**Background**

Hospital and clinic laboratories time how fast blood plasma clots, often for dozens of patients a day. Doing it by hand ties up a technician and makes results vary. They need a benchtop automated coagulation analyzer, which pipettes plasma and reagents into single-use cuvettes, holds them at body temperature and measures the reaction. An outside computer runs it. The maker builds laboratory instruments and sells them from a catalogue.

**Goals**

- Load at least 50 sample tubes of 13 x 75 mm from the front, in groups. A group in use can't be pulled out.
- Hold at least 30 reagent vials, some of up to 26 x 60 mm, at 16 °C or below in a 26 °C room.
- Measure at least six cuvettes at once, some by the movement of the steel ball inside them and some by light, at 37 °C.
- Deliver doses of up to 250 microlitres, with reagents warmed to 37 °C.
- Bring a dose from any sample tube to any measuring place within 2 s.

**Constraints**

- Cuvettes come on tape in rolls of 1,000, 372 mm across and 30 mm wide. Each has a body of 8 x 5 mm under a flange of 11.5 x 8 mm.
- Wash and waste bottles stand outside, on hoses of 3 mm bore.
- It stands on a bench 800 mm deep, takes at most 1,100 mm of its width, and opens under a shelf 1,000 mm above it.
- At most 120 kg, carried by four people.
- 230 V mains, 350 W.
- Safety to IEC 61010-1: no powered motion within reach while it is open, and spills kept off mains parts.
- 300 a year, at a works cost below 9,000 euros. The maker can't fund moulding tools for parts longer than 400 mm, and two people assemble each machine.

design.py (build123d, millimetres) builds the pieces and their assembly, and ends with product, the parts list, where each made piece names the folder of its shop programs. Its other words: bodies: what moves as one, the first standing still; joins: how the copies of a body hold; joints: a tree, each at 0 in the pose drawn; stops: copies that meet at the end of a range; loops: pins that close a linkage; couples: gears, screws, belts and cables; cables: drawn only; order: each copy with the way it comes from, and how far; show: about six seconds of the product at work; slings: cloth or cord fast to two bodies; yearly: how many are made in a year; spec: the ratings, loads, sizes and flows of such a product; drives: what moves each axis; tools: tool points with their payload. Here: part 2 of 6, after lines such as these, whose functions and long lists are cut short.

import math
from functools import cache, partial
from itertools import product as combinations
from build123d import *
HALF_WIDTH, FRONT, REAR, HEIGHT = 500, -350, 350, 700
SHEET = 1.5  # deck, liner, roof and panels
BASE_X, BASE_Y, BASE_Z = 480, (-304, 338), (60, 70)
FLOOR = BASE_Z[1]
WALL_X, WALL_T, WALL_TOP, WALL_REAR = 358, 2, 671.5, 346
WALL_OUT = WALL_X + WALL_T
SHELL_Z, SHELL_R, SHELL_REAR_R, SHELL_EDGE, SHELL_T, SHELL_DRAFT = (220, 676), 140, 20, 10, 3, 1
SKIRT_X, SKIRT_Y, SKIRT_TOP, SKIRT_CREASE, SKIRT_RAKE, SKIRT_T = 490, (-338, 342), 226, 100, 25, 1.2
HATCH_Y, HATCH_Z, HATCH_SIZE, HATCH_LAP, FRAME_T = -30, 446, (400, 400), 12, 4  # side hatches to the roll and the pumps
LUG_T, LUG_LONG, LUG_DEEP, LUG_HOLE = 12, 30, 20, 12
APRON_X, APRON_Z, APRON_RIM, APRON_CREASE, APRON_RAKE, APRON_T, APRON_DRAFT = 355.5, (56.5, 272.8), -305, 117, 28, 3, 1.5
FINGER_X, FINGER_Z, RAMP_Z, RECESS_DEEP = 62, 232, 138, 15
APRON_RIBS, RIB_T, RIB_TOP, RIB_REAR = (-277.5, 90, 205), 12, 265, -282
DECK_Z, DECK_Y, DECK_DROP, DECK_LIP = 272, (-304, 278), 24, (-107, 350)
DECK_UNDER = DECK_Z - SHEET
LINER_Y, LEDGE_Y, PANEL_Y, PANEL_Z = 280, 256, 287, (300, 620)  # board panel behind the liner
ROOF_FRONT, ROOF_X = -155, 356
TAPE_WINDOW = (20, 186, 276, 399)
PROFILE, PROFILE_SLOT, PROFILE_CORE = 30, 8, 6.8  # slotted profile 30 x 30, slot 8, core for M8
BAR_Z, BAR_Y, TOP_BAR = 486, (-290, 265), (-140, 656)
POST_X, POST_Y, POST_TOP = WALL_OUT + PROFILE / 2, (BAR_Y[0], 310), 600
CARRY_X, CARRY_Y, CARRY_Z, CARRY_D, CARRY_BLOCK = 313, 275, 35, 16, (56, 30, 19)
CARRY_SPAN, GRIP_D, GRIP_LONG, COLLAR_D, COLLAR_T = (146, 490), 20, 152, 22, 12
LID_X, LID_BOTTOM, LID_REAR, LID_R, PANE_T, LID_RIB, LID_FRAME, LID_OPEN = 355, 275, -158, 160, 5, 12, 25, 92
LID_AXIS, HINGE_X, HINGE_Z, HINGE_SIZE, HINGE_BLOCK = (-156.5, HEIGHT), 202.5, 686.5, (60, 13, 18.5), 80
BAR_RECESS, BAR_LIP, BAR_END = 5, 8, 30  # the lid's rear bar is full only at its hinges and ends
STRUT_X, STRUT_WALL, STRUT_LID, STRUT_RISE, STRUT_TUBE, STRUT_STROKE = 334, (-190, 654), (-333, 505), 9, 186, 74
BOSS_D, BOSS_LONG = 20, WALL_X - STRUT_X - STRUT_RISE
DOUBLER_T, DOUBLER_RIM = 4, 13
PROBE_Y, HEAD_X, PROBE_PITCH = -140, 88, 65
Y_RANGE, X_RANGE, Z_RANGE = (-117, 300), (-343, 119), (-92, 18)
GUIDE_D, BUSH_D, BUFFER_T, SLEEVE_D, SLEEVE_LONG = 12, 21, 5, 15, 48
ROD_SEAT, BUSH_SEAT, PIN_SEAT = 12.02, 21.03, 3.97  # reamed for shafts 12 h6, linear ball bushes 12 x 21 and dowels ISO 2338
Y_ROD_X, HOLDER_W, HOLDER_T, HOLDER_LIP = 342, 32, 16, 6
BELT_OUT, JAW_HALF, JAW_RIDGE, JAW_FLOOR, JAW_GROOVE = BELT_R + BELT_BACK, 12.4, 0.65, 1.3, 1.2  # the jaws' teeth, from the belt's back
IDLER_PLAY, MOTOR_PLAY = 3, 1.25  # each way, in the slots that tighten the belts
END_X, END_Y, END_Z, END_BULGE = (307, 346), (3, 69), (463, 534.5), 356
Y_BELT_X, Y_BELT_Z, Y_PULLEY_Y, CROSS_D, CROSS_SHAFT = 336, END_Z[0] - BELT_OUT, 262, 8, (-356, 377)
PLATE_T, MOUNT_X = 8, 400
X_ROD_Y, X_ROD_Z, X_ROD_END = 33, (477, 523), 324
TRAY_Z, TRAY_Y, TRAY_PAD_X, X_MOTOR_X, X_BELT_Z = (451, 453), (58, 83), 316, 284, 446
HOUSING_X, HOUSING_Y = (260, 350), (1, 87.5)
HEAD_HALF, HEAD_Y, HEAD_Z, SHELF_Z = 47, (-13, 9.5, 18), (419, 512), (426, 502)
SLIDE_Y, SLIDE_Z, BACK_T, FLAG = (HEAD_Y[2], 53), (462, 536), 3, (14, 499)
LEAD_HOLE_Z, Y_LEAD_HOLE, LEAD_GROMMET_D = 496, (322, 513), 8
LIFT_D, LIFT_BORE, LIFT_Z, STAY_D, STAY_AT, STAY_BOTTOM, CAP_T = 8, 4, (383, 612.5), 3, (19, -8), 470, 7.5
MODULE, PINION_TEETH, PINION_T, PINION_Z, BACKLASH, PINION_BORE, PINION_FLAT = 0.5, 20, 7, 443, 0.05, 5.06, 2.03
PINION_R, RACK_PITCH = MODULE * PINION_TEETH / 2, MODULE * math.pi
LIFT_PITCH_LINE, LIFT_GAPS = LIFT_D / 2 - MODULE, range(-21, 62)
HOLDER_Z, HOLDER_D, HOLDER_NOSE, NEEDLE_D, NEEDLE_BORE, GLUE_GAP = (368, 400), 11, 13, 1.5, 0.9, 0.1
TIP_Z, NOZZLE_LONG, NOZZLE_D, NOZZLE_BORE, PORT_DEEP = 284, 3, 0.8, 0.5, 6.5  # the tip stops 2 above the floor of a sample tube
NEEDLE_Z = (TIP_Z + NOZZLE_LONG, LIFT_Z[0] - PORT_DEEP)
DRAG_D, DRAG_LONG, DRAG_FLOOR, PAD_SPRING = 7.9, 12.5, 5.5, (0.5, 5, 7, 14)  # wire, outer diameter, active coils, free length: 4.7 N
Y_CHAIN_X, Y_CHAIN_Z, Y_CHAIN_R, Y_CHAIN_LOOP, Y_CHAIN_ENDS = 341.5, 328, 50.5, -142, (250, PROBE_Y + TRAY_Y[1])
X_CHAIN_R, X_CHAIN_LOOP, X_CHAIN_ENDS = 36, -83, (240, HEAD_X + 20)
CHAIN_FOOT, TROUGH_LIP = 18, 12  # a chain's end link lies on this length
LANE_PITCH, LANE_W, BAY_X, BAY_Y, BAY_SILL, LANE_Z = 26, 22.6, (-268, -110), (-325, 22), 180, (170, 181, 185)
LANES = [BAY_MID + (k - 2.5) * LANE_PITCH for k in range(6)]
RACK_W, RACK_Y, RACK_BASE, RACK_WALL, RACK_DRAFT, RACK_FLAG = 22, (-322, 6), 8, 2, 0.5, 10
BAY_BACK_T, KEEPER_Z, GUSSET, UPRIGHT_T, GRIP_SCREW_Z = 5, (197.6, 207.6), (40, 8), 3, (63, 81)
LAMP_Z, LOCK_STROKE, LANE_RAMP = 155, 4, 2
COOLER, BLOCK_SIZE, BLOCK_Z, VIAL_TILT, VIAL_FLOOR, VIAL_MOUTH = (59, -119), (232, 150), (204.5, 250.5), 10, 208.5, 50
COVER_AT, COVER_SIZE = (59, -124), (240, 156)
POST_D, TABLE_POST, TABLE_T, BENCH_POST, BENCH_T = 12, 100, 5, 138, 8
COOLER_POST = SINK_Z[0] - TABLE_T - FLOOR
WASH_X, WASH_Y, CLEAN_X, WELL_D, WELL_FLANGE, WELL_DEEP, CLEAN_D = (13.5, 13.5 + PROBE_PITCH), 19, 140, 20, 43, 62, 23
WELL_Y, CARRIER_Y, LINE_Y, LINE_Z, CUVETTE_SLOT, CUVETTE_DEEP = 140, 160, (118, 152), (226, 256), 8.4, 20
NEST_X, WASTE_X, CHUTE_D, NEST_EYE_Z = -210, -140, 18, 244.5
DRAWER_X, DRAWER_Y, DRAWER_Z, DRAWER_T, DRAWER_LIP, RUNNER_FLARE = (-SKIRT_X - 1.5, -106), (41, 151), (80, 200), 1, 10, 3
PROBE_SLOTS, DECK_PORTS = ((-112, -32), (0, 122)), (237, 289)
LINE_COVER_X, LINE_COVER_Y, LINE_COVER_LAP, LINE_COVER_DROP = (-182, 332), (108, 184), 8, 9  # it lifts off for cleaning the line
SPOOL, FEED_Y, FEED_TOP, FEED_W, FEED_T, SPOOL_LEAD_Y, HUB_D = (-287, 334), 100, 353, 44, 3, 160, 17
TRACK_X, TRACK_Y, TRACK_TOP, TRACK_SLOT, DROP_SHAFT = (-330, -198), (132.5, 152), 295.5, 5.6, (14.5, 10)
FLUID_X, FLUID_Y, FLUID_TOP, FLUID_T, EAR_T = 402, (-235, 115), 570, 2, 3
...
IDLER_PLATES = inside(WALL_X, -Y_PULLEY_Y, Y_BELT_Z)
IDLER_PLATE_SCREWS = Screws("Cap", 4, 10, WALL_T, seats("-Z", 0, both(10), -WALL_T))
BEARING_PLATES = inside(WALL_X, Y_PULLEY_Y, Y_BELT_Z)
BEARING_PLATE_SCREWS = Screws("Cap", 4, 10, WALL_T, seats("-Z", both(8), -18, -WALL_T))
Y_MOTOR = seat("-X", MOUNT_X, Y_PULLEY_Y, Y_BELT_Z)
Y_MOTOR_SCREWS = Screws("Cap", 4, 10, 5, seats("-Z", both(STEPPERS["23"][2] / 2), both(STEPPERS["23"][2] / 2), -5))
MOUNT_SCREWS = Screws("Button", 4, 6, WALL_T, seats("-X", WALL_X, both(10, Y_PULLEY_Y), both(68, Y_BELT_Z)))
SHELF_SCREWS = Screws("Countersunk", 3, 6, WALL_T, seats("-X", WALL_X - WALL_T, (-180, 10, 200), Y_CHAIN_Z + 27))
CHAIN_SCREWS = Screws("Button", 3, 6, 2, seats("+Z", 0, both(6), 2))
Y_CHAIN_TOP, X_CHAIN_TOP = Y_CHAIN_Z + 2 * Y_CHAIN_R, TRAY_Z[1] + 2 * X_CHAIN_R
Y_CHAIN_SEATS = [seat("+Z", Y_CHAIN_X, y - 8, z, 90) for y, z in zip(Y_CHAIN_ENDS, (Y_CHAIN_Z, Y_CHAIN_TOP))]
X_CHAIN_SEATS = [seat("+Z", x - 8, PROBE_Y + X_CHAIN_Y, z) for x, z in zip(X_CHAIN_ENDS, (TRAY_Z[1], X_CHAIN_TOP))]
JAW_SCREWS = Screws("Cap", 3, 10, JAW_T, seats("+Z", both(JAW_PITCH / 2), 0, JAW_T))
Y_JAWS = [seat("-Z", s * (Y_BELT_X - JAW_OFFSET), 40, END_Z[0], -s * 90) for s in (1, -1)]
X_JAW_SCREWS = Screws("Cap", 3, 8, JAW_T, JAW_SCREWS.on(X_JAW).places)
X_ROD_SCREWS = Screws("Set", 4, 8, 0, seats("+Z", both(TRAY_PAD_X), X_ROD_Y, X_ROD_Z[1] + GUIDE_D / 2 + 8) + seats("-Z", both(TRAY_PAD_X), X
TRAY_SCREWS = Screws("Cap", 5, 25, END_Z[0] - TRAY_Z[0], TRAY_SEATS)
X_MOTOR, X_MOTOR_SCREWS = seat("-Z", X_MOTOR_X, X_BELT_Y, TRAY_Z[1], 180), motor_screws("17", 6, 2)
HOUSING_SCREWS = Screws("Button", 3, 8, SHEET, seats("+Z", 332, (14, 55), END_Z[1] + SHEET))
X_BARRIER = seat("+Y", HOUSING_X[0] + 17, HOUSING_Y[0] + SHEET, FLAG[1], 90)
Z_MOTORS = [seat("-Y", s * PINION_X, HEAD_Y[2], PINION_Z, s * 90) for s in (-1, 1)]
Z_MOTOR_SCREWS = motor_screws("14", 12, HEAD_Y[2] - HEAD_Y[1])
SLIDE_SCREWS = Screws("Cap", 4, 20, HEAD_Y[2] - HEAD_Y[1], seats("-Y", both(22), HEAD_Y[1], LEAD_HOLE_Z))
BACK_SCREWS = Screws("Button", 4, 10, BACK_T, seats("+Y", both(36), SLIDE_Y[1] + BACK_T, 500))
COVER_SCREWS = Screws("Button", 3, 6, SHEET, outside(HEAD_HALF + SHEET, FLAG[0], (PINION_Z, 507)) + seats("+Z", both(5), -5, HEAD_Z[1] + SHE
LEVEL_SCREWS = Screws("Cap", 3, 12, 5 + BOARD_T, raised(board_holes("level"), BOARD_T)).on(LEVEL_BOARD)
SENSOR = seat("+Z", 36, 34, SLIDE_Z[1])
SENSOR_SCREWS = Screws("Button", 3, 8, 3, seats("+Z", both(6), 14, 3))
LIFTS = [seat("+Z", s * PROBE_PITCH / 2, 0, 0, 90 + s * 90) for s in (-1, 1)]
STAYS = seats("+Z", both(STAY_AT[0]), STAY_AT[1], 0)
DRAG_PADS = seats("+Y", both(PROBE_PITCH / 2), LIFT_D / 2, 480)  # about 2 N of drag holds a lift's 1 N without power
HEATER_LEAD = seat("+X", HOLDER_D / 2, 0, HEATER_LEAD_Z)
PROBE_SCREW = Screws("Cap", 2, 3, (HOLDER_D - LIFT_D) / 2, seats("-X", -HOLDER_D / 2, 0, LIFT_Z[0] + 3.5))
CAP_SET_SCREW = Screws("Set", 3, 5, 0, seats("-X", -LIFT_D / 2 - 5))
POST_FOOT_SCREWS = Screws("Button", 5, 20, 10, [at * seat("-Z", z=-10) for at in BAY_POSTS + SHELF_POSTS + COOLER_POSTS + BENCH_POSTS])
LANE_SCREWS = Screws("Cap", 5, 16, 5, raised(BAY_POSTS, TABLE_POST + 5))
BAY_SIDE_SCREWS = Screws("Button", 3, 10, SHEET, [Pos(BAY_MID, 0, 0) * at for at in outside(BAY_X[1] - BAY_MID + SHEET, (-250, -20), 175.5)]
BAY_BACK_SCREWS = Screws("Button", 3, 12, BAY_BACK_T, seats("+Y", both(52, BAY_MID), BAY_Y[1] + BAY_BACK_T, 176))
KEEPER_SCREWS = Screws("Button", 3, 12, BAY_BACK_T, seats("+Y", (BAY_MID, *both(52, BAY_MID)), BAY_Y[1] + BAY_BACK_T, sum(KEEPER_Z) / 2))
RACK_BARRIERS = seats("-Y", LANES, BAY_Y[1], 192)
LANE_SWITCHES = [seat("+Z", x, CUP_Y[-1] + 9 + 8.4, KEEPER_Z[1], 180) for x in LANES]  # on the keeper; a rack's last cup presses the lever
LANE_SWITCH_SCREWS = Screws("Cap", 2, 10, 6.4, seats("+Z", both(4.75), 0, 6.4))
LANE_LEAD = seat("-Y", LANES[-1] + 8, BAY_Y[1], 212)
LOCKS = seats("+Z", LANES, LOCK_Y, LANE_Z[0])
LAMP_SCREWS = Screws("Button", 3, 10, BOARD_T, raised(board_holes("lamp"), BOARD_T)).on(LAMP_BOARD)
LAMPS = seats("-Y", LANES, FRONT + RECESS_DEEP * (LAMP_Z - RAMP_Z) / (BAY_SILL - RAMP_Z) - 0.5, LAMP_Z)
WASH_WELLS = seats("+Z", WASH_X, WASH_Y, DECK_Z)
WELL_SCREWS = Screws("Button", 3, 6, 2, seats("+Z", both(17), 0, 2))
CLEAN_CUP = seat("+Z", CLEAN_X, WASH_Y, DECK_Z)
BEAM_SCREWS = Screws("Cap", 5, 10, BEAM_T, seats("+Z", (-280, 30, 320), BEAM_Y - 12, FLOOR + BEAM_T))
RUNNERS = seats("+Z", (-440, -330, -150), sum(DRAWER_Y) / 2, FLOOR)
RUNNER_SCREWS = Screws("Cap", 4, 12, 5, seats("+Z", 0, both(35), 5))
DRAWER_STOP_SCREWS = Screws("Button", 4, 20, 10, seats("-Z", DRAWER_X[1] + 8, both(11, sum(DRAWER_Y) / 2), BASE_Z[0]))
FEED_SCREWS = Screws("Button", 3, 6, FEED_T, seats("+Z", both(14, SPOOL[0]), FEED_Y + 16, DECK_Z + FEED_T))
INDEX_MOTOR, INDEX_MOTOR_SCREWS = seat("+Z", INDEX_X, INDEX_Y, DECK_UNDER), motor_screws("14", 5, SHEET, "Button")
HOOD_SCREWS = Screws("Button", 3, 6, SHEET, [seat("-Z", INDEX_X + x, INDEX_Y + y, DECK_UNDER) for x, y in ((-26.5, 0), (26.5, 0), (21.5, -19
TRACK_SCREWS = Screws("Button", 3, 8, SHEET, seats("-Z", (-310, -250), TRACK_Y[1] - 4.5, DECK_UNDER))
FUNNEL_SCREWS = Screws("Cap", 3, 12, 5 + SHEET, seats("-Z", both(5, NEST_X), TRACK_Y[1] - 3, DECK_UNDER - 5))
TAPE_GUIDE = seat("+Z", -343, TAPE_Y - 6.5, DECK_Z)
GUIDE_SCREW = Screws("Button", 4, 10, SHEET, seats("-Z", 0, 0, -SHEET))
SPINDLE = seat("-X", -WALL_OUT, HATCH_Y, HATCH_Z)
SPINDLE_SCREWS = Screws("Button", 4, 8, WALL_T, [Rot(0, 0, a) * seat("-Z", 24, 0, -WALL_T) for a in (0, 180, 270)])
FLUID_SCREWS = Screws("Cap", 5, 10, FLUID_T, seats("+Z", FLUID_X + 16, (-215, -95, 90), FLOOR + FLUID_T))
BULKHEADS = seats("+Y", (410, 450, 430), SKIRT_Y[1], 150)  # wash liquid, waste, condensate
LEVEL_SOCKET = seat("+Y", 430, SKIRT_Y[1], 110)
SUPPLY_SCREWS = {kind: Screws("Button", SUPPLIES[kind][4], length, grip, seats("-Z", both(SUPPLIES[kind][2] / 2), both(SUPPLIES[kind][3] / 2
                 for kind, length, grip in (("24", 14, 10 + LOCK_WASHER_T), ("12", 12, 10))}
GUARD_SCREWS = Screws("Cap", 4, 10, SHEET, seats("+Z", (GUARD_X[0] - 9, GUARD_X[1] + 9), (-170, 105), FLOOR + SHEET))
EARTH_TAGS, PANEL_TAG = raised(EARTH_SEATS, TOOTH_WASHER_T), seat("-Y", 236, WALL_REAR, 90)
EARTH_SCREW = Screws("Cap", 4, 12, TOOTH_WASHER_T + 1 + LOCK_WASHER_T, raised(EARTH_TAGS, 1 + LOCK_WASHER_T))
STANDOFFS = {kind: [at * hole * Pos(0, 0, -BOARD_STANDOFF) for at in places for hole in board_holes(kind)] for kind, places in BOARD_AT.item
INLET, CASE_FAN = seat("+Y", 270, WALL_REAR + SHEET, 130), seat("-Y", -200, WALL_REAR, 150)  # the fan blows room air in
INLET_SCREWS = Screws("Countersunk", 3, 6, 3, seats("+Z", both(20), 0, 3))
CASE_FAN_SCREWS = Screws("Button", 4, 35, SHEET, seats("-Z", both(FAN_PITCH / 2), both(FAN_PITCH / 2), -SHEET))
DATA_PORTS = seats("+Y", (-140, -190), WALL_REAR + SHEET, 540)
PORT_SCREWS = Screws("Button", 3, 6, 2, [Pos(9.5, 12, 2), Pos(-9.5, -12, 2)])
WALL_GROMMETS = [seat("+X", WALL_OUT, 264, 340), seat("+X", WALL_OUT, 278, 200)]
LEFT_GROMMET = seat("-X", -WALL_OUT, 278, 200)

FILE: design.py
LEAD_GROMMETS = {"deck": seat("+Z", SPOOL[0], SPOOL_LEAD_Y, DECK_Z), "liner": seat("-Y", Y_LEAD_HOLE[0], LINER_Y, Y_LEAD_HOLE[1]), "panel": seat("+Y", Y_LEAD_HOLE[0], PANEL_Y + SHEET, Y_LEAD_HOLE[1])}
FLUID_GROMMETS = seats("+X", (WALL_OUT, FLUID_X), WASH_Y, 150)


# ================================================================ base and frame
@cache
def make_base_plate():
    with BuildPart() as plate:
        prism("Z", oblong(-BASE_X, BASE_X, *BASE_Y, 6), *BASE_Z)
        for x in range(-40, 41, 20):  # the cooler's warm air leaves here
            prism("Z", oblong(*both(5, COOLER[0] + x), *both(75, COOLER[1]), 5), *BASE_Z, CUT)
        bore(raised(FEET, FLOOR), 10, 10)  # M10
        for screws in (CARRY_SCREWS.on(*CARRIERS), POST_SCREWS, RIB_SCREW.on(*RIBS), POST_FOOT_SCREWS, DRAWER_STOP_SCREWS, *SUPPLY_SCREWS.values()):
            screws.clear()
        for screws in (WALL_SCREWS, SKIRT_SCREWS, RUNNER_SCREWS.on(*RUNNERS), FLUID_SCREWS, EARTH_SCREW, BEAM_SCREWS, GUARD_SCREWS):
            screws.tap(through=10)
    return plate.part


@cache
def make_supply_guard():
    """It sheds what is spilt or leaks, past the supplies and their terminals."""
    (x0, x1), bend = GUARD_X, 2 * SHEET
    with BuildPart() as guard:
        fold("Y", [(x1 + GUARD_FOOT, FLOOR + SHEET), (x1, FLOOR + SHEET), (x1, GUARD_TOP), (x0, GUARD_TOP), (x0, FLOOR + SHEET), (x0 - GUARD_FOOT, FLOOR + SHEET)], SHEET, *GUARD_Y)
        block(x0 + bend, x1 - bend, GUARD_Y[1], GUARD_Y[1] + GUARD_EAVE, GUARD_TOP - SHEET, GUARD_TOP)
        GUARD_SCREWS.clear()
    return guard.part


@cache
def make_bar_block():
    length, width, bottom = CARRY_BLOCK
    with BuildPart() as guide:
        prism("X", oblong(*both(width / 2), bottom, BASE_Z[0], 1), *both(length / 2, CARRY_X))
        fit([seat("+X", CARRY_X + length / 2, 0, CARRY_Z)], CARRY_D + 0.25, length, through=True)
        bore([seat("-Y", CARRY_X, -width / 2, CARRY_Z + 8)], 3, width)  # oil hole
        pin(raised([BAR_PLUNGER], -1), 4, BASE_Z[0] - CARRY_Z, CUT)  # M4
        CARRY_SCREWS.tap()
    return guide.part


@cache
def make_carrying_bar():
    with BuildPart() as bar:
        pin([seat("+X", CARRY_SPAN[0], 0, CARRY_Z)], CARRY_D, CARRY_SPAN[1] - CARRY_SPAN[0])
        COLLAR_SCREW.tap()
    return bar.part


@cache
def make_bar_collar():
    with BuildPart() as collar:
        Cylinder(COLLAR_D / 2, COLLAR_T, align=BOTTOM)
        chamfer(collar.edges().filter_by(GeomType.CIRCLE), 1)
        Hole(CLEARANCE[6] / 2)
    return collar.part


def profile_corners():
    """The slotted section, a quarter at a time."""
    half, lip = PROFILE / 2, PROFILE_SLOT / 2
    slot = [(half, -lip), (half - 2.5, -lip), (half - 2.5, -8), (10, -8), (6, -lip)]
    quarter = slot + [(u, -v) for u, v in slot[::-1]] + [(half, half - 1), (half - 1, half)]
    return [[(u, v), (-v, u), (-u, -v), (v, -u)][k] for k in range(4) for u, v in quarter]


@cache
def make_crossbar():
    with BuildPart() as bar:
        prism("X", profile_corners(), -WALL_X, WALL_X)
        bore([seat("+X", WALL_X)], PROFILE_CORE, 2 * WALL_X)
        bore(outside(WALL_X, 0, 0), 8, 22)  # M8
    return bar.part


@cache
def make_post():
    with BuildPart() as post:
        prism("Z", profile_corners(), 0, POST_TOP - FLOOR)
        pin([HERE], PROFILE_CORE, POST_TOP - FLOOR, CUT)
        bore([seat("-Z")], 8, 20)  # M8
        bore([seat("+X", PROFILE / 2, 0, BAR_Z - FLOOR)], CLEARANCE[8], PROFILE)
    return post.part


@cache
def wall_blank():
    """The right side wall with its two flanges, before its holes."""
    gap = SHELL_Z[1] - WALL_TOP
    low, back = FLOOR + 2 * WALL_T, WALL_REAR - 2 * WALL_T
    with BuildPart() as wall:
        prism("X", [(-316, low), (back, low), (back, WALL_TOP - 11), (back - 11, WALL_TOP), (FRONT + gap, WALL_TOP, SHELL_R - gap), (FRONT + gap, SKIRT_TOP + 2),
                    (SKIRT_Y[0] + 3, SKIRT_TOP + 2), (SKIRT_Y[0] + 3, SKIRT_CREASE + 3)], WALL_X, WALL_OUT)
        fold("Y", [(WALL_X, low + 5), (WALL_X, FLOOR), (WALL_OUT + 26, FLOOR)], WALL_T, POST_Y[0] + 20, POST_Y[1] - 20)
        fold("Z", [(WALL_OUT, back - 5), (WALL_OUT, WALL_REAR), (WALL_X - 22, WALL_REAR)], WALL_T, low + 4, WALL_TOP - 11)
    return wall.part


def wall_holes():
    for screws in (WALL_SCREWS, FRONT_BAR_SCREWS, REAR_BAR_SCREWS, TOP_BAR_SCREWS, DECK_SCREWS, LINER_SCREWS, LUG_SCREWS, BOSS_SCREWS, HOLDER_WALL_SCREWS, BEARING_PLATE_SCREWS.on(*BEARING_PLATES)):
        screws.clear()
    slot(IDLER_PLATE_SCREWS.on(*IDLER_PLATES).places, CLEARANCE[4], WALL_T, IDLER_PLAY)
    REAR_SCREWS.clinch(WALL_T)
    ROOF_REAR_SCREWS.clinch(WALL_T)


@cache
def make_right_wall():
    with BuildPart() as wall:
        add(wall_blank())
        wall_holes()
        SHELF_SCREWS.clinch(WALL_T)
        MOUNT_SCREWS.clear()
        bore([seat("+X", WALL_OUT, Y_PULLEY_Y, Y_BELT_Z)], 14, WALL_T)
        bore(WALL_GROMMETS + FLUID_GROMMETS[:1], 25, WALL_T)
    return wall.part


@cache
def make_left_wall():
    with BuildPart() as wall:
        add(wall_blank().mirror(Plane.YZ))
        wall_holes()
        SPINDLE_SCREWS.on(SPINDLE).clear()
        bore([LEFT_GROMMET], 25, WALL_T)
        prism("X", oblong(*TAPE_WINDOW, 3), -WALL_OUT, -WALL_X, CUT)
        prism("X", oblong(DRAWER_Y[0] - 2, DRAWER_Y[1] + 2, DRAWER_Z[0] - 1, DRAWER_Z[1] + 2, 1), -WALL_OUT, -WALL_X, CUT)
    return wall.part


def drop_shaft(z0, z1):
    prism("Z", oblong(*both(DROP_SHAFT[0] / 2, NEST_X), *both(DROP_SHAFT[1] / 2, WELL_Y), 3.1), z0, z1, CUT)  # the cuvettes fall into the nest


@cache
def make_deck():
    low, flat = DECK_Z - DECK_DROP, WALL_X - 2 * SHEET
    with BuildPart() as deck:
        block(-flat, flat, *DECK_Y, DECK_UNDER, DECK_Z)
        fold("Y", [(WALL_X, low), (WALL_X, DECK_Z), (-WALL_X, DECK_Z), (-WALL_X, low)], SHEET, *DECK_Y)
        block(BAY_X[1], DECK_LIP[1] + 2, DECK_Y[0], DECK_Y[0] + 4, DECK_UNDER, DECK_Z, CUT)
        fold("X", [(DECK_Y[0] + 8, DECK_Z), (DECK_Y[0], DECK_Z), (DECK_Y[0], low)], SHEET, *DECK_LIP)  # stiffens the front edge
        prism("Z", oblong(*BAY_X, DECK_Y[0] - 5, BAY_Y[1], 2), DECK_UNDER, DECK_Z, CUT)
        prism("Z", oblong(*both(COVER_SIZE[0] / 2 + 0.4, COVER_AT[0]), *both(COVER_SIZE[1] / 2 + 0.4, COVER_AT[1]), 5.4), DECK_UNDER, DECK_Z, CUT)
        prism("Z", oblong(*LINE_COVER_X, *LINE_COVER_Y, 1), DECK_UNDER, DECK_Z, CUT)
        drop_shaft(DECK_UNDER, DECK_Z)
        bore([*WASH_WELLS, CLEAN_CUP], WELL_D + 0.4, SHEET)
        bore([LEAD_GROMMETS["deck"]], LEAD_GROMMET_D, SHEET)  # leads of the spool motor
        motor_seat("14", INDEX_MOTOR, INDEX_MOTOR_SCREWS, SHEET)
        for screws in (HOOD_SCREWS, TRACK_SCREWS, FUNNEL_SCREWS, GUIDE_SCREW.on(TAPE_GUIDE)):
            screws.clear()
        for screws in (DECK_SCREWS, LEDGE_SCREWS, WELL_SCREWS.on(*WASH_WELLS), FEED_SCREWS):
            screws.clinch(SHEET)
    return deck.part


@cache
def make_line_cover():
    """Its ends lie on the deck, and its flanges locate it in the opening."""
    (x0, x1), y0, y1, top = LINE_COVER_X, LINE_COVER_Y[0] + 0.5, LINE_COVER_Y[1] - 0.5, DECK_Z + SHEET
    with BuildPart() as cover:
        fold("X", [(y1, top - LINE_COVER_DROP), (y1, top), (y0, top), (y0, top - LINE_COVER_DROP)], SHEET, x0 + 0.5, x1 - 0.5)
        prism("Z", oblong(x0 - LINE_COVER_LAP, x1 + LINE_COVER_LAP, y0 + 2 * SHEET, y1 - 2 * SHEET, 2), DECK_Z, top)
        for span in PROBE_SLOTS:
            prism("Z", oblong(*span, WELL_Y - 5, CARRIER_Y + 10, 5), DECK_Z, top, CUT)
        bore(seats("+Z", DECK_PORTS, CARRIER_Y, top), 26, SHEET)
    return cover.part


@cache
def make_rear_liner():
    flat, low, back = WALL_X - 2 * SHEET, DECK_Z + 2 * SHEET, POST_Y[1] + 12
    with BuildPart() as liner:
        block(-flat, flat, LINER_Y, LINER_Y + SHEET, low, WALL_TOP - 2)
        block(-flat + 2, flat - 2, LINER_Y, LINER_Y + SHEET, WALL_TOP - 2, HEIGHT - 4)
        fold("Z", [(-WALL_X, back), (-WALL_X, LINER_Y), (WALL_X, LINER_Y), (WALL_X, back)], SHEET, low + 2, WALL_TOP - 2)
        fold("X", [(LEDGE_Y, DECK_Z), (LINER_Y + SHEET, DECK_Z), (LINER_Y + SHEET, low + 5)], SHEET, -flat + 2, flat - 2)
        prism("Y", oblong(330, 350, Y_CHAIN_Z + 1, Y_CHAIN_Z + 17, 3), LINER_Y, LINER_Y + SHEET, CUT)  # cables from the chain
        bore([LEAD_GROMMETS["liner"]], LEAD_GROMMET_D, SHEET)
        LEDGE_SCREWS.clear()
        LINER_SCREWS.clear()
    return liner.part


@cache
def make_board_panel():
    x, back = WALL_X - SHEET, POST_Y[1] + 12
    with BuildPart() as panel:
        fold("Z", [(-x, back), (-x, PANEL_Y), (x, PANEL_Y), (x, back)], SHEET, *PANEL_Z)
        prism("Y", oblong(310, 349, Y_CHAIN_Z - 8, Y_CHAIN_Z + 24, 4), PANEL_Y, PANEL_Y + SHEET, CUT)
        bore([LEAD_GROMMETS["panel"]], LEAD_GROMMET_D, SHEET)
        LINER_SCREWS.clear()
        pin(STANDOFFS["drive"] + STANDOFFS["switch"] + STANDOFFS["main"], CLINCH[3][0], SHEET, CUT)
    return panel.part


@cache
def make_rear_panel():
    span = (WALL_REAR, WALL_REAR + SHEET)
    with BuildPart() as panel:
        prism("Y", oblong(-WALL_X + 1, WALL_X - 1, BASE_Z[0], HEIGHT - 4, 2), *span)
        with BuildSketch(Plane(seat("+Y", 0, span[1], 0))) as vents:
            with Locations((0, 620), (0, 110)):
                with GridLocations(14, 0, 16, 1):
                    SlotOverall(50, 5, rotation=90)
            with Locations((-CASE_FAN.position.X, CASE_FAN.position.Z)):
                for k in range(-4, 5):
                    with Locations((8 * k, 0)):
                        SlotOverall(2 * round(math.sqrt(37**2 - (8 * k) ** 2)), 5, rotation=90)
            with Locations((-INLET.position.X, INLET.position.Z)):
                RectangleRounded(27.5, 47.5, 1.5)  # IEC 60320 C14 inlet with switch and fuse
        extrude(vents.sketch, amount=-SHEET, mode=CUT)
        bore(DATA_PORTS, 24, SHEET)  # D-series panel sockets
        for screws in (REAR_SCREWS, ROOF_REAR_SCREWS, CASE_FAN_SCREWS.on(CASE_FAN)):
            screws.clear()
        INLET_SCREWS.on(INLET).clinch(SHEET)
        PORT_SCREWS.on(*DATA_PORTS).through(SHEET)
        bore([PANEL_TAG], 4, SHEET)  # takes the self-clinching earth stud
    return panel.part


@cache
def make_roof():
    bend, back, low = 2 * SHEET, WALL_REAR + 2 * SHEET, WALL_TOP
    with BuildPart() as roof:
        fold("X", [(back, 644), (back, HEIGHT), (ROOF_FRONT, HEIGHT), (ROOF_FRONT, low)], SHEET, -ROOF_X + bend, ROOF_X - bend)
        fold("Y", [(ROOF_X, low + 1), (ROOF_X, HEIGHT), (-ROOF_X, HEIGHT), (-ROOF_X, low + 1)], SHEET, ROOF_FRONT + bend + 1, back - bend - 1)
        for x in both(HINGE_X):
            block(*both(HINGE_BLOCK / 2 + 0.5, x), ROOF_FRONT - 1, ROOF_FRONT + 5, low - 1, HEIGHT + 1, CUT)
        ROOF_SCREWS.clear()
        ROOF_REAR_SCREWS.clear()
    return roof.part


# ================================================================ covers
def shell_body(inset, past=0):
    """The right shell as a full body, inset from its skin; past carries it on beyond the rim."""
    e = inset - past * math.tan(math.radians(SHELL_DRAFT))
    corners = [(FRONT + e, SHELL_Z[0] - 30 + e, SHELL_REAR_R - e), (REAR - e, SHELL_Z[0] - 30 + e, SHELL_REAR_R - e), (REAR - e, SHELL_Z[1] - e, SHELL_REAR_R - e), (FRONT + e, SHELL_Z[1] - e, SHELL_R - e)]
    with BuildPart() as body:
        extrude(Plane.YZ.offset(WALL_X - past) * outline(corners), amount=HALF_WIDTH - WALL_X - inset + past, taper=SHELL_DRAFT)
        fillet(body.faces().sort_by(Axis.X)[-1].edges(), SHELL_EDGE - inset)
    return body.part


def hatch_outline(grow, r):
    return oblong(*both(HATCH_SIZE[0] / 2 + grow), *both(HATCH_SIZE[1] / 2 + grow), r)


@cache
def make_right_shell():
    with BuildPart() as shell:
        add(shell_body(0))
        add(shell_body(SHELL_T, 5), mode=CUT)
        split(bisect_by=Plane.XY.offset(SHELL_Z[0]), keep=Keep.TOP)
        prism("X", [(u + HATCH_Y, v + HATCH_Z, r) for u, v, r in hatch_outline(0, 20)], HALF_WIDTH - 10, HALF_WIDTH + 1, CUT)
    return shell.part


@cache
def make_left_shell():
    with BuildPart() as shell:
        add(make_right_shell().mirror(Plane.YZ))
    return shell.part


@cache
def make_shell_lug():
    with BuildPart() as lug:
        prism("Z", oblong(*both(LUG_LONG / 2), LUG_HOLE - LUG_DEEP, LUG_HOLE, 2), 0, LUG_T)
        Hole(2)  # M4
    return lug.part


@cache
def make_hatch_frame():
    with BuildPart() as frame:
        prism("Z", hatch_outline(14, 34), -FRAME_T, 0)
        prism("Z", hatch_outline(-HATCH_LAP, 60), -FRAME_T, 0, CUT)
        bore([Pos(*at) for at in MAGNET_AT], 8.2, FRAME_T)
        HATCH_SWITCH_SCREWS.on(HATCHES[1].inverse() * HATCH_SWITCHES[1]).tap(through=FRAME_T)
    return frame.part


@cache
def make_hatch():
    with BuildPart() as hatch:
        prism("Z", hatch_outline(-1, 19), 0, SHEET)
        prism("Z", oblong(-40, 40, *both(9, 44 - HATCH_SIZE[1] / 2), 9), 0, SHEET, CUT)  # finger slot
    return hatch.part


@cache
def skirt_blank():
    bend, (front, back), low = 2 * SKIRT_T, SKIRT_Y, BASE_Z[0] - SKIRT_T
    with BuildPart() as skirt:
        prism("X", [(front + bend, SKIRT_TOP), (front + bend, SKIRT_CREASE - 4), (front + SKIRT_RAKE - 1.5, low + bend), (back - bend, low + bend), (back - bend, SKIRT_TOP)], SKIRT_X - SKIRT_T, SKIRT_X)
        fold("Z", [(WALL_X, front), (SKIRT_X, front), (SKIRT_X, front + 8)], SKIRT_T, SKIRT_CREASE + 1, SKIRT_TOP)
        fold("X", [(front, SKIRT_CREASE + 8), (front, SKIRT_CREASE), (front + SKIRT_RAKE, low)], SKIRT_T, WALL_X, SKIRT_X - bend)
        fold("Y", [(455, low), (SKIRT_X, low), (SKIRT_X, low + 8)], SKIRT_T, BASE_Y[0], BASE_Y[1])
        fold("Z", [(SKIRT_X, back - 8), (SKIRT_X, back), (WALL_OUT + 0.5, back)], SKIRT_T, low + bend + 1, SKIRT_TOP)
        SKIRT_SCREWS.clear()
    return skirt.part


@cache
def make_right_skirt():
    with BuildPart() as skirt:
        add(skirt_blank())
        bore([*BULKHEADS, LEVEL_SOCKET], 8.4, SKIRT_T)
    return skirt.part


@cache
def make_left_skirt():
    with BuildPart() as skirt:
        add(skirt_blank().mirror(Plane.YZ))
        prism("X", oblong(DRAWER_Y[0] - 1.5, DRAWER_Y[1] + 1.5, DRAWER_Z[0] - 1, DRAWER_Z[1] + 1.5, 1), -SKIRT_X, -SKIRT_X + SKIRT_T, CUT)
    return skirt.part


def apron_body(inset, past=0):
    """The apron as a full body, inset from its skin; past carries it on beyond the rim."""
    e, face = inset - past * math.tan(math.radians(APRON_DRAFT)), FRONT + inset
    rake = math.atan2(APRON_RAKE, APRON_CREASE - APRON_Z[0])

    def recess(x0, x1, start, full):
        """A hollow with sides at 45 degrees that runs out at start and is deepest from full upward."""
        slope, wide = math.atan2(RECESS_DEEP, full - start), inset * math.tan(math.pi / 8) + 2
        drop = inset * math.tan(slope / 2)
        with BuildPart() as hollow:
            prism("X", [(face - 2, start - drop - 2 / math.tan(slope)), (face + RECESS_DEEP, full - drop), (face + RECESS_DEEP, full + 150), (face - 2, full + 150)], x0 - 20, x1 + 20)
            prism("Z", [(x0 - wide, face - 2), (x1 + wide, face - 2), (x1 + wide - 22, face + 20), (x0 - wide + 22, face + 20)], 0, 500, Mode.INTERSECT)
        return hollow.part

    with BuildPart() as body:
        extrude(Plane.XZ.offset(-APRON_RIM - past) * outline(oblong(-APRON_X + e, APRON_X - e, APRON_Z[0] + e, APRON_Z[1] - e)), amount=APRON_RIM + past - face, taper=APRON_DRAFT)
        crease = APRON_CREASE + inset * math.tan(rake / 2)
        prism("X", [(face, crease), (face - 1, crease), (face - 1, crease - 80), (face + 80 * math.tan(rake), crease - 80)], -400, 400, CUT)
        fillet(body.edges().filter_by(lambda edge: edge.center().Y < APRON_RIM + past - 0.1 and abs(edge.center().Z - crease) > 0.1), 5 - inset)
        add(recess(-FINGER_X, FINGER_X, FINGER_Z, APRON_Z[1] + 2), mode=CUT)
        add(recess(*BAY_X, RAMP_Z, BAY_SILL), mode=CUT)
        lip = body.edges().filter_by(lambda edge: abs(edge.center().X) < FINGER_X and edge.center().Z > APRON_Z[1] - inset - 2 and edge.center().Y < APRON_RIM - 5)
        fillet(lip, 4 - inset)
    return body.part


@cache
def make_apron():
    with BuildPart() as apron:
        add(apron_body(0))
        add(apron_body(APRON_T, 5), mode=CUT)
        prism("Y", oblong(*BAY_X, BAY_SILL, DECK_Z + 20, 3), FRONT - 1, APRON_RIM + 1, CUT)
        bore(raised(LAMPS, 2), 3, 10)
    return apron.part


@cache
def make_apron_rib():
    face = FRONT + APRON_T + 0.1
    with BuildPart() as rib:
        prism("X", [(face, APRON_CREASE + 3), (face + 26, FLOOR), (RIB_REAR, FLOOR), (RIB_REAR, FLOOR + 35, 10), (DECK_Y[0] - 2, RIB_TOP - 25, 10), (DECK_Y[0] - 2, RIB_TOP, 2), (face, RIB_TOP)], *both(RIB_T / 2))
        RIB_SCREW.tap()
        LID_SWITCH_SCREWS.on(LID_SWITCH).tap(through=RIB_T)
    return rib.part


@cache
def make_card_boss():
    with BuildPart() as boss:
        Cylinder(5, 9.9, align=BOTTOM)
        Hole(1.5)  # M3
    return boss.part


# ================================================================ lid
@cache
def make_lid_pane():
    with BuildPart() as pane:
        fold("X", [(LID_REAR, HEIGHT), (FRONT, HEIGHT), (FRONT, LID_BOTTOM)], PANE_T, -LID_X, LID_X, LID_R - PANE_T)
        for x in both(HINGE_X):
            block(*both(13, x), LID_REAR - 3, LID_REAR + 1, HEIGHT - PANE_T - 1, HEIGHT + 1, CUT)
    return pane.part


@cache
def make_right_lid_rib():
    with BuildPart() as rib:
        fold("X", [(LID_REAR, HEIGHT - PANE_T), (FRONT + PANE_T, HEIGHT - PANE_T), (FRONT + PANE_T, LID_BOTTOM)], LID_FRAME, LID_X - LID_RIB, LID_X, LID_R - PANE_T - LID_FRAME)
        LID_FRAME_SCREWS.clear()
        LID_STUDS.tap(through=LID_RIB)
    return rib.part


@cache
def make_left_lid_rib():
    with BuildPart() as rib:
        add(make_right_lid_rib().mirror(Plane.YZ))
    return rib.part


@cache
def make_lid_front_bar():
    with BuildPart() as bar:
        block(*both(LID_X - LID_RIB), FRONT + PANE_T, FRONT + PANE_T + LID_FRAME, LID_BOTTOM, LID_BOTTOM + LID_FRAME)
        bore([LID_MAGNET], 10.1, MAGNET_DEEP)
        LID_FRAME_SCREWS.tap()
    return bar.part


def hinge_pocket(x, face, way):
    """The mortise for one half of a concealed hinge 60 x 13, cut from the face along way."""
    length, width, deep = HINGE_SIZE
    prism("Y", oblong(*both(length / 2 + 0.2, x), *both(width / 2 + 0.1, HINGE_Z), width / 2 + 0.1), face, face + way * 4, CUT)
    prism("Y", oblong(*both(17.2, x), *both(width / 2 + 0.1, HINGE_Z), width / 2 + 0.1), face, face + way * deep, CUT)
    block(*both(13, x), face, face + way * 4, HINGE_Z, HEIGHT, CUT)


@cache
def make_lid_rear_bar():
    with BuildPart() as bar:
        block(*both(LID_X - LID_RIB), LID_REAR - LID_FRAME, LID_REAR, HEIGHT - PANE_T - LID_FRAME, HEIGHT - PANE_T)
        for x in both(HINGE_X):
            hinge_pocket(x, LID_REAR, -1)
        outer, end = HINGE_X + HINGE_BLOCK / 2, LID_X - LID_RIB - BAR_END
        for span in ((-end, -outer), both(outer - HINGE_BLOCK), (outer, end)):
            prism("Z", oblong(*span, LID_REAR - LID_FRAME - 10, LID_REAR - BAR_LIP, 4.5), HEIGHT - PANE_T - LID_FRAME, HEIGHT - PANE_T - LID_FRAME + BAR_RECESS, CUT)
        HINGE_LID_SCREWS.on(*HINGES).tap()
        LID_FRAME_SCREWS.tap()
    return bar.part


@cache
def make_hinge_block():
    with BuildPart() as seat_block:
        block(*both(HINGE_BLOCK / 2), ROOF_FRONT, ROOF_FRONT + PROFILE, TOP_BAR[1] + PROFILE / 2, HEIGHT - SHEET)
        hinge_pocket(0, ROOF_FRONT, 1)
        HINGE_FIXED_SCREWS.tap()
        HINGE_BLOCK_SCREWS.clear(sink=12)
        ROOF_SCREWS.on(HINGES[0].inverse()).tap()
    return seat_block.part


@cache
def make_strut_boss():
    with BuildPart() as boss:
        Cylinder(BOSS_D / 2, BOSS_LONG, align=BOTTOM)
        chamfer(boss.edges().filter_by(GeomType.CIRCLE), 1)
        Hole(3)  # M6
    return boss.part

@cache
def make_strut_doubler():
    """Outside the wall, it carries the gas spring's twist from the boss to the top bar."""
    (y0, z0), (y1, z1) = STRUT_WALL, TOP_BAR
    with BuildPart() as doubler:
        prism("X", oblong(y0 - DOUBLER_RIM, y1 + DOUBLER_RIM, z0 - DOUBLER_RIM, z1 + DOUBLER_RIM, 8), WALL_OUT, WALL_OUT + DOUBLER_T)
        BOSS_SCREWS.clear()
        TOP_BAR_SCREWS.clear()
    return doubler.part


# ================================================================ Y axis and bridge
@cache
def make_rod_holder():
    half = PROFILE / 2
    with BuildPart() as holder:
        prism("X", [(0, -half), (HOLDER_T, -half), (HOLDER_T, half + HOLDER_LIP), (2 - PROFILE, half + HOLDER_LIP), (2 - PROFILE, half), (0, half)], *both(HOLDER_W / 2))
        fit([seat("+Y", 0, HOLDER_T)], ROD_SEAT, HOLDER_T, through=True)
        HOLDER_SCREWS.tap()
        pin(raised(HOLDER_SET_SCREW.places, -GUIDE_D / 2 - HOLDER_SET_SCREW.length), 4, half + HOLDER_LIP, CUT)  # M4
        BARRIER_SCREWS.on(Y_BARRIER).tap(through=HOLDER_LIP)
    return holder.part


@cache
def make_idler_plate():
    with BuildPart() as plate:
        prism("Z", oblong(-11, 11, -16, 14.5, 2), 0, PLATE_T)
        Hole(2.5)  # M5
        IDLER_PLATE_SCREWS.tap(through=PLATE_T)
    return plate.part


@cache
def make_bearing_plate():
    with BuildPart() as plate:
        prism("Z", oblong(-14, 14, -25, 14, 3), 0, PLATE_T)
        fit([Pos(0, 0, PLATE_T)], 16.02, 5)  # bonded seat of a bearing 688
        Hole(7)
        BEARING_PLATE_SCREWS.tap(through=PLATE_T)
    return plate.part


@cache
def make_cross_shaft():
    with BuildPart() as shaft:
        Cylinder(CROSS_D / 2, CROSS_SHAFT[1] - CROSS_SHAFT[0], align=BOTTOM)
        chamfer(shaft.edges().filter_by(GeomType.CIRCLE), 2 * LEAD_IN)
    return shaft.part


@cache
def make_motor_mount():
    low, high = both(50, Y_BELT_Z)
    with BuildPart() as mount:
        fold("Y", [(WALL_OUT, high + 28), (WALL_OUT, high - WALL_T), (MOUNT_X - WALL_T, high - WALL_T), (MOUNT_X - WALL_T, low + WALL_T), (WALL_OUT, low + WALL_T), (WALL_OUT, low - 28)], WALL_T, *both(30, Y_PULLEY_Y))
        pin([Y_MOTOR], STEPPERS["23"][5] + 0.2, WALL_T, CUT)
        Y_MOTOR_SCREWS.on(Y_MOTOR).clinch(WALL_T)
        MOUNT_SCREWS.clinch(WALL_T)
    return mount.part


@cache
def make_chain_shelf():
    lip, low = 2 * Y_CHAIN_X - WALL_X, Y_CHAIN_Z - WALL_T
    with BuildPart() as shelf:
        fold("Y", [(lip, Y_CHAIN_Z + TROUGH_LIP), (lip, low), (WALL_X, low), (WALL_X, Y_CHAIN_Z + 37)], WALL_T, Y_CHAIN_LOOP + Y_RANGE[0] / 2 - 10, Y_CHAIN_ENDS[0])
        SHELF_SCREWS.clear()
        CHAIN_SCREWS.on(Y_CHAIN_SEATS[0]).clinch(WALL_T)
    return shelf.part


@cache
def make_right_bridge_end():
    (x0, x1), (z0, z1) = END_X, END_Z
    with BuildPart() as end:
        prism("Y", [(x0, z0), (Y_ROD_X, z0), (END_BULGE, BAR_Z - 7), (END_BULGE, BAR_Z + 10), (x1, BAR_Z + 16, 10), (x1, z1, 1), (x0, z1, 1)], *END_Y)
        fit([seat("+Y", Y_ROD_X, END_Y[1], BAR_Z)], BUSH_SEAT, END_Y[1] - END_Y[0], through=True)
        rods = seats("-X", x0, X_ROD_Y, X_ROD_Z)
        fit(rods, ROD_SEAT, X_ROD_END - x0 + 0.5)
        bore(rods, GUIDE_D - 0.3, X_ROD_END - x0 + 1.5)
        bore(X_ROD_SCREWS.places, 4, 8 + GUIDE_D / 2)  # M4
        fit([Y_FLAG], PIN_SEAT, 10)
        bore([Y_FLAG], 3.8, 11)
        for screws in (TRAY_SCREWS, JAW_SCREWS.on(*Y_JAWS), HOUSING_SCREWS):
            screws.tap()
    return end.part


@cache
def make_left_bridge_end():
    with BuildPart() as end:
        add(make_right_bridge_end().mirror(Plane.YZ))
    return end.part


@cache
def make_bridge_tray():
    (y0, y1), (z0, z1), t = TRAY_Y, TRAY_Z, TRAY_Z[1] - TRAY_Z[0]
    pad, end, drop = END_X[0] + 1, TRAY_PAD_X + 7, Y_CHAIN_X - 14.5
    with BuildPart() as tray:
        prism("Z", [(-end, 6, 2), (-pad, 6, 2), (-pad, y0, 2), (HOUSING_X[0] + 2, y0, 2), (HOUSING_X[0] + 2, 41, 2), (pad, 41, 2), (pad, 6, 2), (end, 6, 2), (end, y1), (-end, y1, 2)], z0, z1)
        fold("X", [(y1 + 2 * t, z1 - 11), (y1 + 2 * t, z1), (y1 - 5, z1)], t, -300, HOUSING_X[0] - 5)
        fold("Y", [(end - 5, z0), (drop - t, z0), (drop - t, Y_CHAIN_TOP - t), (Y_CHAIN_X + 13, Y_CHAIN_TOP - t)], t, y0, y1)
        slot(raised([X_MOTOR], t), STEPPERS["17"][5] + 0.25, t, MOTOR_PLAY)
        slot(X_MOTOR_SCREWS.on(X_MOTOR).places, CLEARANCE[3], t, MOTOR_PLAY)
        TRAY_SCREWS.clear()
        CHAIN_SCREWS.on(BRIDGE.inverse() * X_CHAIN_SEATS[0], BRIDGE.inverse() * Y_CHAIN_SEATS[1]).clinch(t)
    return tray.part


@cache
def make_motor_housing():
    (x0, x1), (y0, y1), top, bend = HOUSING_X, HOUSING_Y, END_Z[1] + SHEET, 2 * SHEET
    with BuildPart() as housing:
        fold("X", [(y1 - 10, top), (y0, top), (y0, 472)], SHEET, x0 + bend, x1)
        fold("X", [(y1, 472), (y1, top), (y1 - 15, top)], SHEET, x0 + bend, TRAY_PAD_X + 4)
        block(x0 + bend, x1, y0 + bend, y1 - bend, END_Z[1], top)
        fold("Y", [(x0 + 10, top), (x0, top), (x0, 472)], SHEET, y0 + bend + 1, y1 - bend - 1)
        prism("X", oblong(*both(8, X_ROD_Y), 460, X_ROD_Z[1] + 8, 8), x0 - 1, x0 + SHEET, CUT)
        prism("Y", oblong(Y_ROD_X - 14, x1 + 10, 460, BAR_Z + 14, 4), y0, y0 + SHEET, CUT)
        bore([seat("-X", x0, *FLAG)], 8, SHEET)
        bore([seat("+Z", TRAY_PAD_X, X_ROD_Y, top)], 6, SHEET)
        HOUSING_SCREWS.clear()
        bore(BARRIER_SCREWS.on(X_BARRIER).places, 3, SHEET, BARRIER_SCREWS.grip)  # self-clinching studs, flush outside
    return housing.part


@cache
def make_belt_jaw():
    """Six teeth of each of the belt's ends lie in its grooves."""
    step, edge = JAW_OFFSET - 4.2, JAW_OFFSET + 4
    with BuildPart() as jaw:
        block(*both(JAW_HALF), -4.5, edge, 0, JAW_T)
        block(*both(JAW_HALF), step, edge, 0, JAW_RIDGE, CUT)
        for x in range(-11, 12, 2):
            prism("Z", oblong(*both(JAW_GROOVE / 2, x), step + 0.3, edge + 2, JAW_GROOVE / 2), 0, JAW_FLOOR, CUT)
        JAW_SCREWS.clear()
    return jaw.part


# ================================================================ head and lifts
@cache
def make_head_body():
    (front, web, back), (z0, z1) = HEAD_Y, HEAD_Z
    with BuildPart() as body:
        block(*both(HEAD_HALF), front, back, z0, z1)
        block(*both(HEAD_HALF), front, web, *SHELF_Z, CUT)
        fit(raised(LIFTS, z1), 10, z1 - z0, through=True)  # seats of flanged bushes 8 x 10
        fit(raised(STAYS, z1), 4.5, z1 - SHELF_Z[1])  # seats of flanged bushes 3 x 4.5
        bore(raised(STAYS, SHELF_Z[0]), 5.5, SHELF_Z[0] - z0)
        for place in Z_MOTORS:
            motor_seat("14", place, Z_MOTOR_SCREWS, back - web)
        bore(seats("-Y", 0, web, (PINION_Z, LEAD_HOLE_Z)), 9, back - web)
        bore([seat("-Z", 0, -2, z0)], 9, SHELF_Z[0] - z0)
        fit([seat("+X", HEAD_HALF, *FLAG)], PIN_SEAT, 12)
        bore([seat("+X", HEAD_HALF, *FLAG)], 3.8, 13)
        SLIDE_SCREWS.clear()
        pin(raised(DRAG_PADS, web - LIFT_D / 2), DRAG_D + 0.2, back - web, CUT)
        LEVEL_SCREWS.tap(through=back - web)
        bore(COVER_SCREWS.places[4:], 3, z1 - SHELF_Z[1], SHEET)  # M3
        thread(COVER_SCREWS.places[:4], 3, 5.5, SHEET)
    return body.part


@cache
def make_head_slide():
    with BuildPart() as slide:
        block(*both(HEAD_HALF), *SLIDE_Y, *SLIDE_Z)
        fit(seats("+X", HEAD_HALF, X_ROD_Y, X_ROD_Z), BUSH_SEAT, 2 * HEAD_HALF, through=True)
        bore([seat("+Y", 0, SLIDE_Y[1], LEAD_HOLE_Z)], 9, SLIDE_Y[1] - SLIDE_Y[0])
        for screws in (SLIDE_SCREWS, BACK_SCREWS, SENSOR_SCREWS.on(SENSOR)):
            screws.tap()
    return slide.part


@cache
def make_head_back_plate():
    y, top, end = SLIDE_Y[1], X_CHAIN_TOP, X_CHAIN_ENDS[1] - HEAD_X
    with BuildPart() as plate:
        prism("Y", [(-14, 432, 2), (14, 432, 2), (14, 470, 4), (44, 490, 3), (44, top - 2 * BACK_T, 3), (-44, top - 2 * BACK_T, 3), (-44, 490, 3), (-14, 470, 4)], y, y + BACK_T)
        fold("X", [(TRAY_Y[1], top), (y, top), (y, top - 12)], BACK_T, end - CHAIN_FOOT, end)
        bore([seat("+Y", 0, y + BACK_T, LEAD_HOLE_Z)], 12.1, BACK_T)  # takes the bush round the leads
        BACK_SCREWS.clear()
        X_JAW_SCREWS.tap(through=BACK_T)
        CHAIN_SCREWS.on(HEAD.inverse() * X_CHAIN_SEATS[1]).tap(through=BACK_T)
    return plate.part


@cache
def make_head_cover():
    x, front, top = HEAD_HALF + SHEET, HEAD_Y[0] - 2 * SHEET, HEAD_Z[1] + SHEET
    with BuildPart() as cover:
        fold("Z", [(-x, HEAD_Y[2] + 1), (-x, front), (x, front), (x, HEAD_Y[2] + 1)], SHEET, HEAD_Z[0] - 1, top - 2 * SHEET)
        fold("X", [(0, top), (front, top), (front, top - 10)], SHEET, -11, 11)
        prism("X", oblong(FLAG[0] - 2.5, FLAG[0] + 10, *both(2.5, FLAG[1]), 2.5), HEAD_HALF, x, CUT)
        COVER_SCREWS.clear()
    return cover.part


def rack_gap(line, middle):
    """One tooth gap as (across, along), for teeth that point to +across from the pitch line."""
    slope, half = math.tan(math.radians(20)), RACK_PITCH / 4 + BACKLASH / 2
    return [(line + h, middle + s * (half + h * slope)) for h, s in ((1.2 * MODULE, -1), (1.2 * MODULE, 1), (-1.25 * MODULE, 1), (-1.25 * MODULE, -1))]


@cache
def make_lift_rod():
    with BuildPart() as rod:
        pin([Pos(0, 0, LIFT_Z[0])], LIFT_D, LIFT_Z[1] - LIFT_Z[0])
        pin([Pos(0, 0, LIFT_Z[0])], LIFT_BORE, LIFT_Z[1] - LIFT_Z[0], CUT)  # the liquid line runs inside
        extrude([Plane.XZ * outline(rack_gap(LIFT_PITCH_LINE, PINION_Z + k * RACK_PITCH)) for k in LIFT_GAPS], amount=LIFT_D, both=True, mode=CUT)
        bore(PROBE_SCREW.places, PROBE_SCREW.m, LIFT_D / 2, PROBE_SCREW.grip)  # M2
        bore([HEATER_LEAD], 2.4, HOLDER_D / 2)
    return rod.part


@cache
def make_pinion():
    angle = math.radians(20)
    base, tip, root = PINION_R * math.cos(angle), PINION_R + MODULE, PINION_R - 1.25 * MODULE
    involute = lambda r: math.tan(math.acos(base / r)) - math.acos(base / r)
    half = lambda r: (RACK_PITCH - 2 * BACKLASH) / 4 / PINION_R + involute(PINION_R) - involute(max(r, base))
    point = lambda r, side: (r * math.cos(half(r)), side * r * math.sin(half(r)))
    with BuildSketch() as tooth:
        with BuildLine():
            for side in (1, -1):
                Line(point(root - 0.1, side), point(base, side))
                ThreePointArc(point(base, side), point(PINION_R + 0.1, side), point(tip, side))
            Line(point(root - 0.1, 1), point(root - 0.1, -1))
            ThreePointArc(point(tip, 1), (tip, 0), point(tip, -1))
        make_face()
    with BuildSketch() as socket:  # for a motor's 5 mm shaft with its flat, and retaining compound
        Circle(PINION_BORE / 2)
        with Locations((PINION_FLAT + 1, 0)):
            Rectangle(2, PINION_BORE, mode=CUT)
    with BuildPart() as pinion:
        with BuildSketch():
            Circle(root)
            with PolarLocations(0, PINION_TEETH):
                add(tooth.sketch)
            add(socket.sketch, mode=CUT)
        extrude(amount=PINION_T)
    return pinion.part


@cache
def make_stay_rod():
    with BuildPart() as rod:
        pin([Pos(0, 0, STAY_BOTTOM)], STAY_D, LIFT_Z[1] - STAY_BOTTOM)
    return rod.part


@cache
def make_lift_cap():
    with BuildPart() as cap:
        prism("Z", oblong(-9, 19, STAY_AT[1] - 4, 7, 1.5), *both(CAP_T / 2))
        fit([Pos(0, 0, CAP_T / 2)], LIFT_D + 0.03, CAP_T, through=True)
        with Locations((PROBE_PITCH / 2 - STAY_AT[0], STAY_AT[1])):
            Hole((STAY_D + 0.03) / 2)
        bore(CAP_SET_SCREW.places, 3, 9)  # M3
    return cap.part


@cache
def make_probe_holder():
    """It insulates the needle from the rod, and is the lift's upper stop. The line is screwed into its port."""
    (z0, z1), r, socket, bore_r = HOLDER_Z, HOLDER_D / 2, (LIFT_D + GLUE_GAP) / 2, (NEEDLE_D + GLUE_GAP) / 2
    with BuildPart() as holder:
        turned([(bore_r, z0), (1.8, z0), (r, z0 + HOLDER_NOSE), (r, z1), (socket, z1), (socket, LIFT_Z[0]), (bore_r, LIFT_Z[0])])
        thread([Pos(0, 0, LIFT_Z[0])], 3, PORT_DEEP - 3 * PITCH[3])
        bore(PROBE_SCREW.places + [HEATER_LEAD], CLEARANCE[PROBE_SCREW.m], r)
    return holder.part


@cache
def make_probe_nozzle():
    """The needle's drawn-down end is turned, and welded on by laser."""
    with BuildPart() as nozzle:
        turned([(NOZZLE_BORE / 2, 0), (NOZZLE_D / 2, 0), (NEEDLE_D / 2, NOZZLE_LONG / 2), (NEEDLE_D / 2, NOZZLE_LONG), (NOZZLE_BORE / 2, NOZZLE_LONG)])
    return nozzle.part


@cache
def make_drag_pad():
    with BuildPart() as pad:
        Cylinder(DRAG_D / 2, DRAG_LONG, align=BOTTOM)
        chamfer(pad.edges().filter_by(GeomType.CIRCLE).sort_by(Axis.Z)[0], 2 * LEAD_IN)
        bore([Pos(0, 0, DRAG_LONG)], PAD_SPRING[1] + 0.4, DRAG_LONG - DRAG_FLOOR)
    return pad.part


def coil_spring(sizes, length):
    wire, outer = sizes[:2]
    with BuildPart() as spring:
        Cylinder(outer / 2, length, align=BOTTOM)
        Hole(outer / 2 - wire)
    return spring.part


@cache
def make_pad_spring():
    return coil_spring(PAD_SPRING, HEAD_Y[2] - LIFT_D / 2 - DRAG_FLOOR)


@cache
def make_probe_needle():
    with BuildPart() as needle:
        pin([Pos(0, 0, NEEDLE_Z[0])], NEEDLE_D, NEEDLE_Z[1] - NEEDLE_Z[0])
        pin([Pos(0, 0, NEEDLE_Z[0])], NEEDLE_BORE, NEEDLE_Z[1] - NEEDLE_Z[0], CUT)
    return needle.part


# ================================================================ sample racks
def table_post(length):
    with BuildPart() as post:
        Cylinder(POST_D / 2, length, align=BOTTOM)
        thread([seat("-Z"), seat("+Z", z=length)], 5, 13)
    return post.part


@cache
def make_table_post():
    return table_post(TABLE_POST)


@cache
def make_cooler_post():
    return table_post(COOLER_POST)


@cache
def make_bench_post():
    return table_post(BENCH_POST)


@cache
def make_lane_plate():
    with BuildPart() as plate:
        block(*BAY_X, *BAY_Y, LANE_Z[0], LANE_Z[2])
        for x in LANES:
            prism("Z", oblong(*both(LANE_W / 2, x), BAY_Y[0] - 10, RACK_Y[1], 4.5), *LANE_Z[1:], CUT)
        foot, top = LANE_Z[1] - LANE_RAMP, LANE_Z[2]
        prism("X", [(BAY_Y[0], foot), (BAY_Y[0] + top - foot, top), (BAY_Y[0], top)], *BAY_X, CUT)  # leads a rack up from the sill
        pin(LOCKS, 8, LANE_Z[1] - LANE_Z[0], CUT)  # M8
        LANE_SCREWS.clear(sink=7)
        for screws in (BAY_SIDE_SCREWS, BAY_BACK_SCREWS, LAMP_SCREWS):
            screws.tap()
    return plate.part


@cache
def make_bay_side():
    with BuildPart() as side:
        prism("X", oblong(BAY_Y[0] + 22, BAY_Y[1], LANE_Z[0], DECK_UNDER - 0.5, 1), 0, SHEET)
        bore([seat("+X", SHEET, at.position.Y, at.position.Z) for at in BAY_SIDE_SCREWS.places[:2]], CLEARANCE[3], SHEET)
    return side.part


@cache
def make_bay_back():
    with BuildPart() as back:
        prism("Y", oblong(BAY_X[0] - SHEET, BAY_X[1] + SHEET, LANE_Z[0], DECK_UNDER - 0.5, 1), BAY_Y[1], BAY_Y[1] + BAY_BACK_T)
        BAY_BACK_SCREWS.clear()
        KEEPER_SCREWS.clear()
        BARRIER_SCREWS.on(*RACK_BARRIERS).tap(through=BAY_BACK_T)
        bore([*RACK_BARRIERS, LANE_LEAD], 5, BAY_BACK_T)  # bushes for their leads, and for those of the lanes' switches
    return back.part


def keeper_corners():
    (z0, z1), front = KEEPER_Z, RACK_Y[1]
    return [(front, z0 + 3), (front + 5, z0), (BAY_Y[1], z0), (BAY_Y[1], z1), (front, z1)]


@cache
def make_rack_keeper():
    """It lies over the racks' flags, so that a locked rack can't be tipped off its pin."""
    with BuildPart() as keeper:
        prism("X", keeper_corners(), BAY_X[0] + 0.5, BAY_X[1] - 0.5)
        KEEPER_SCREWS.tap()
        LANE_SWITCH_SCREWS.on(*LANE_SWITCHES).tap()
    return keeper.part
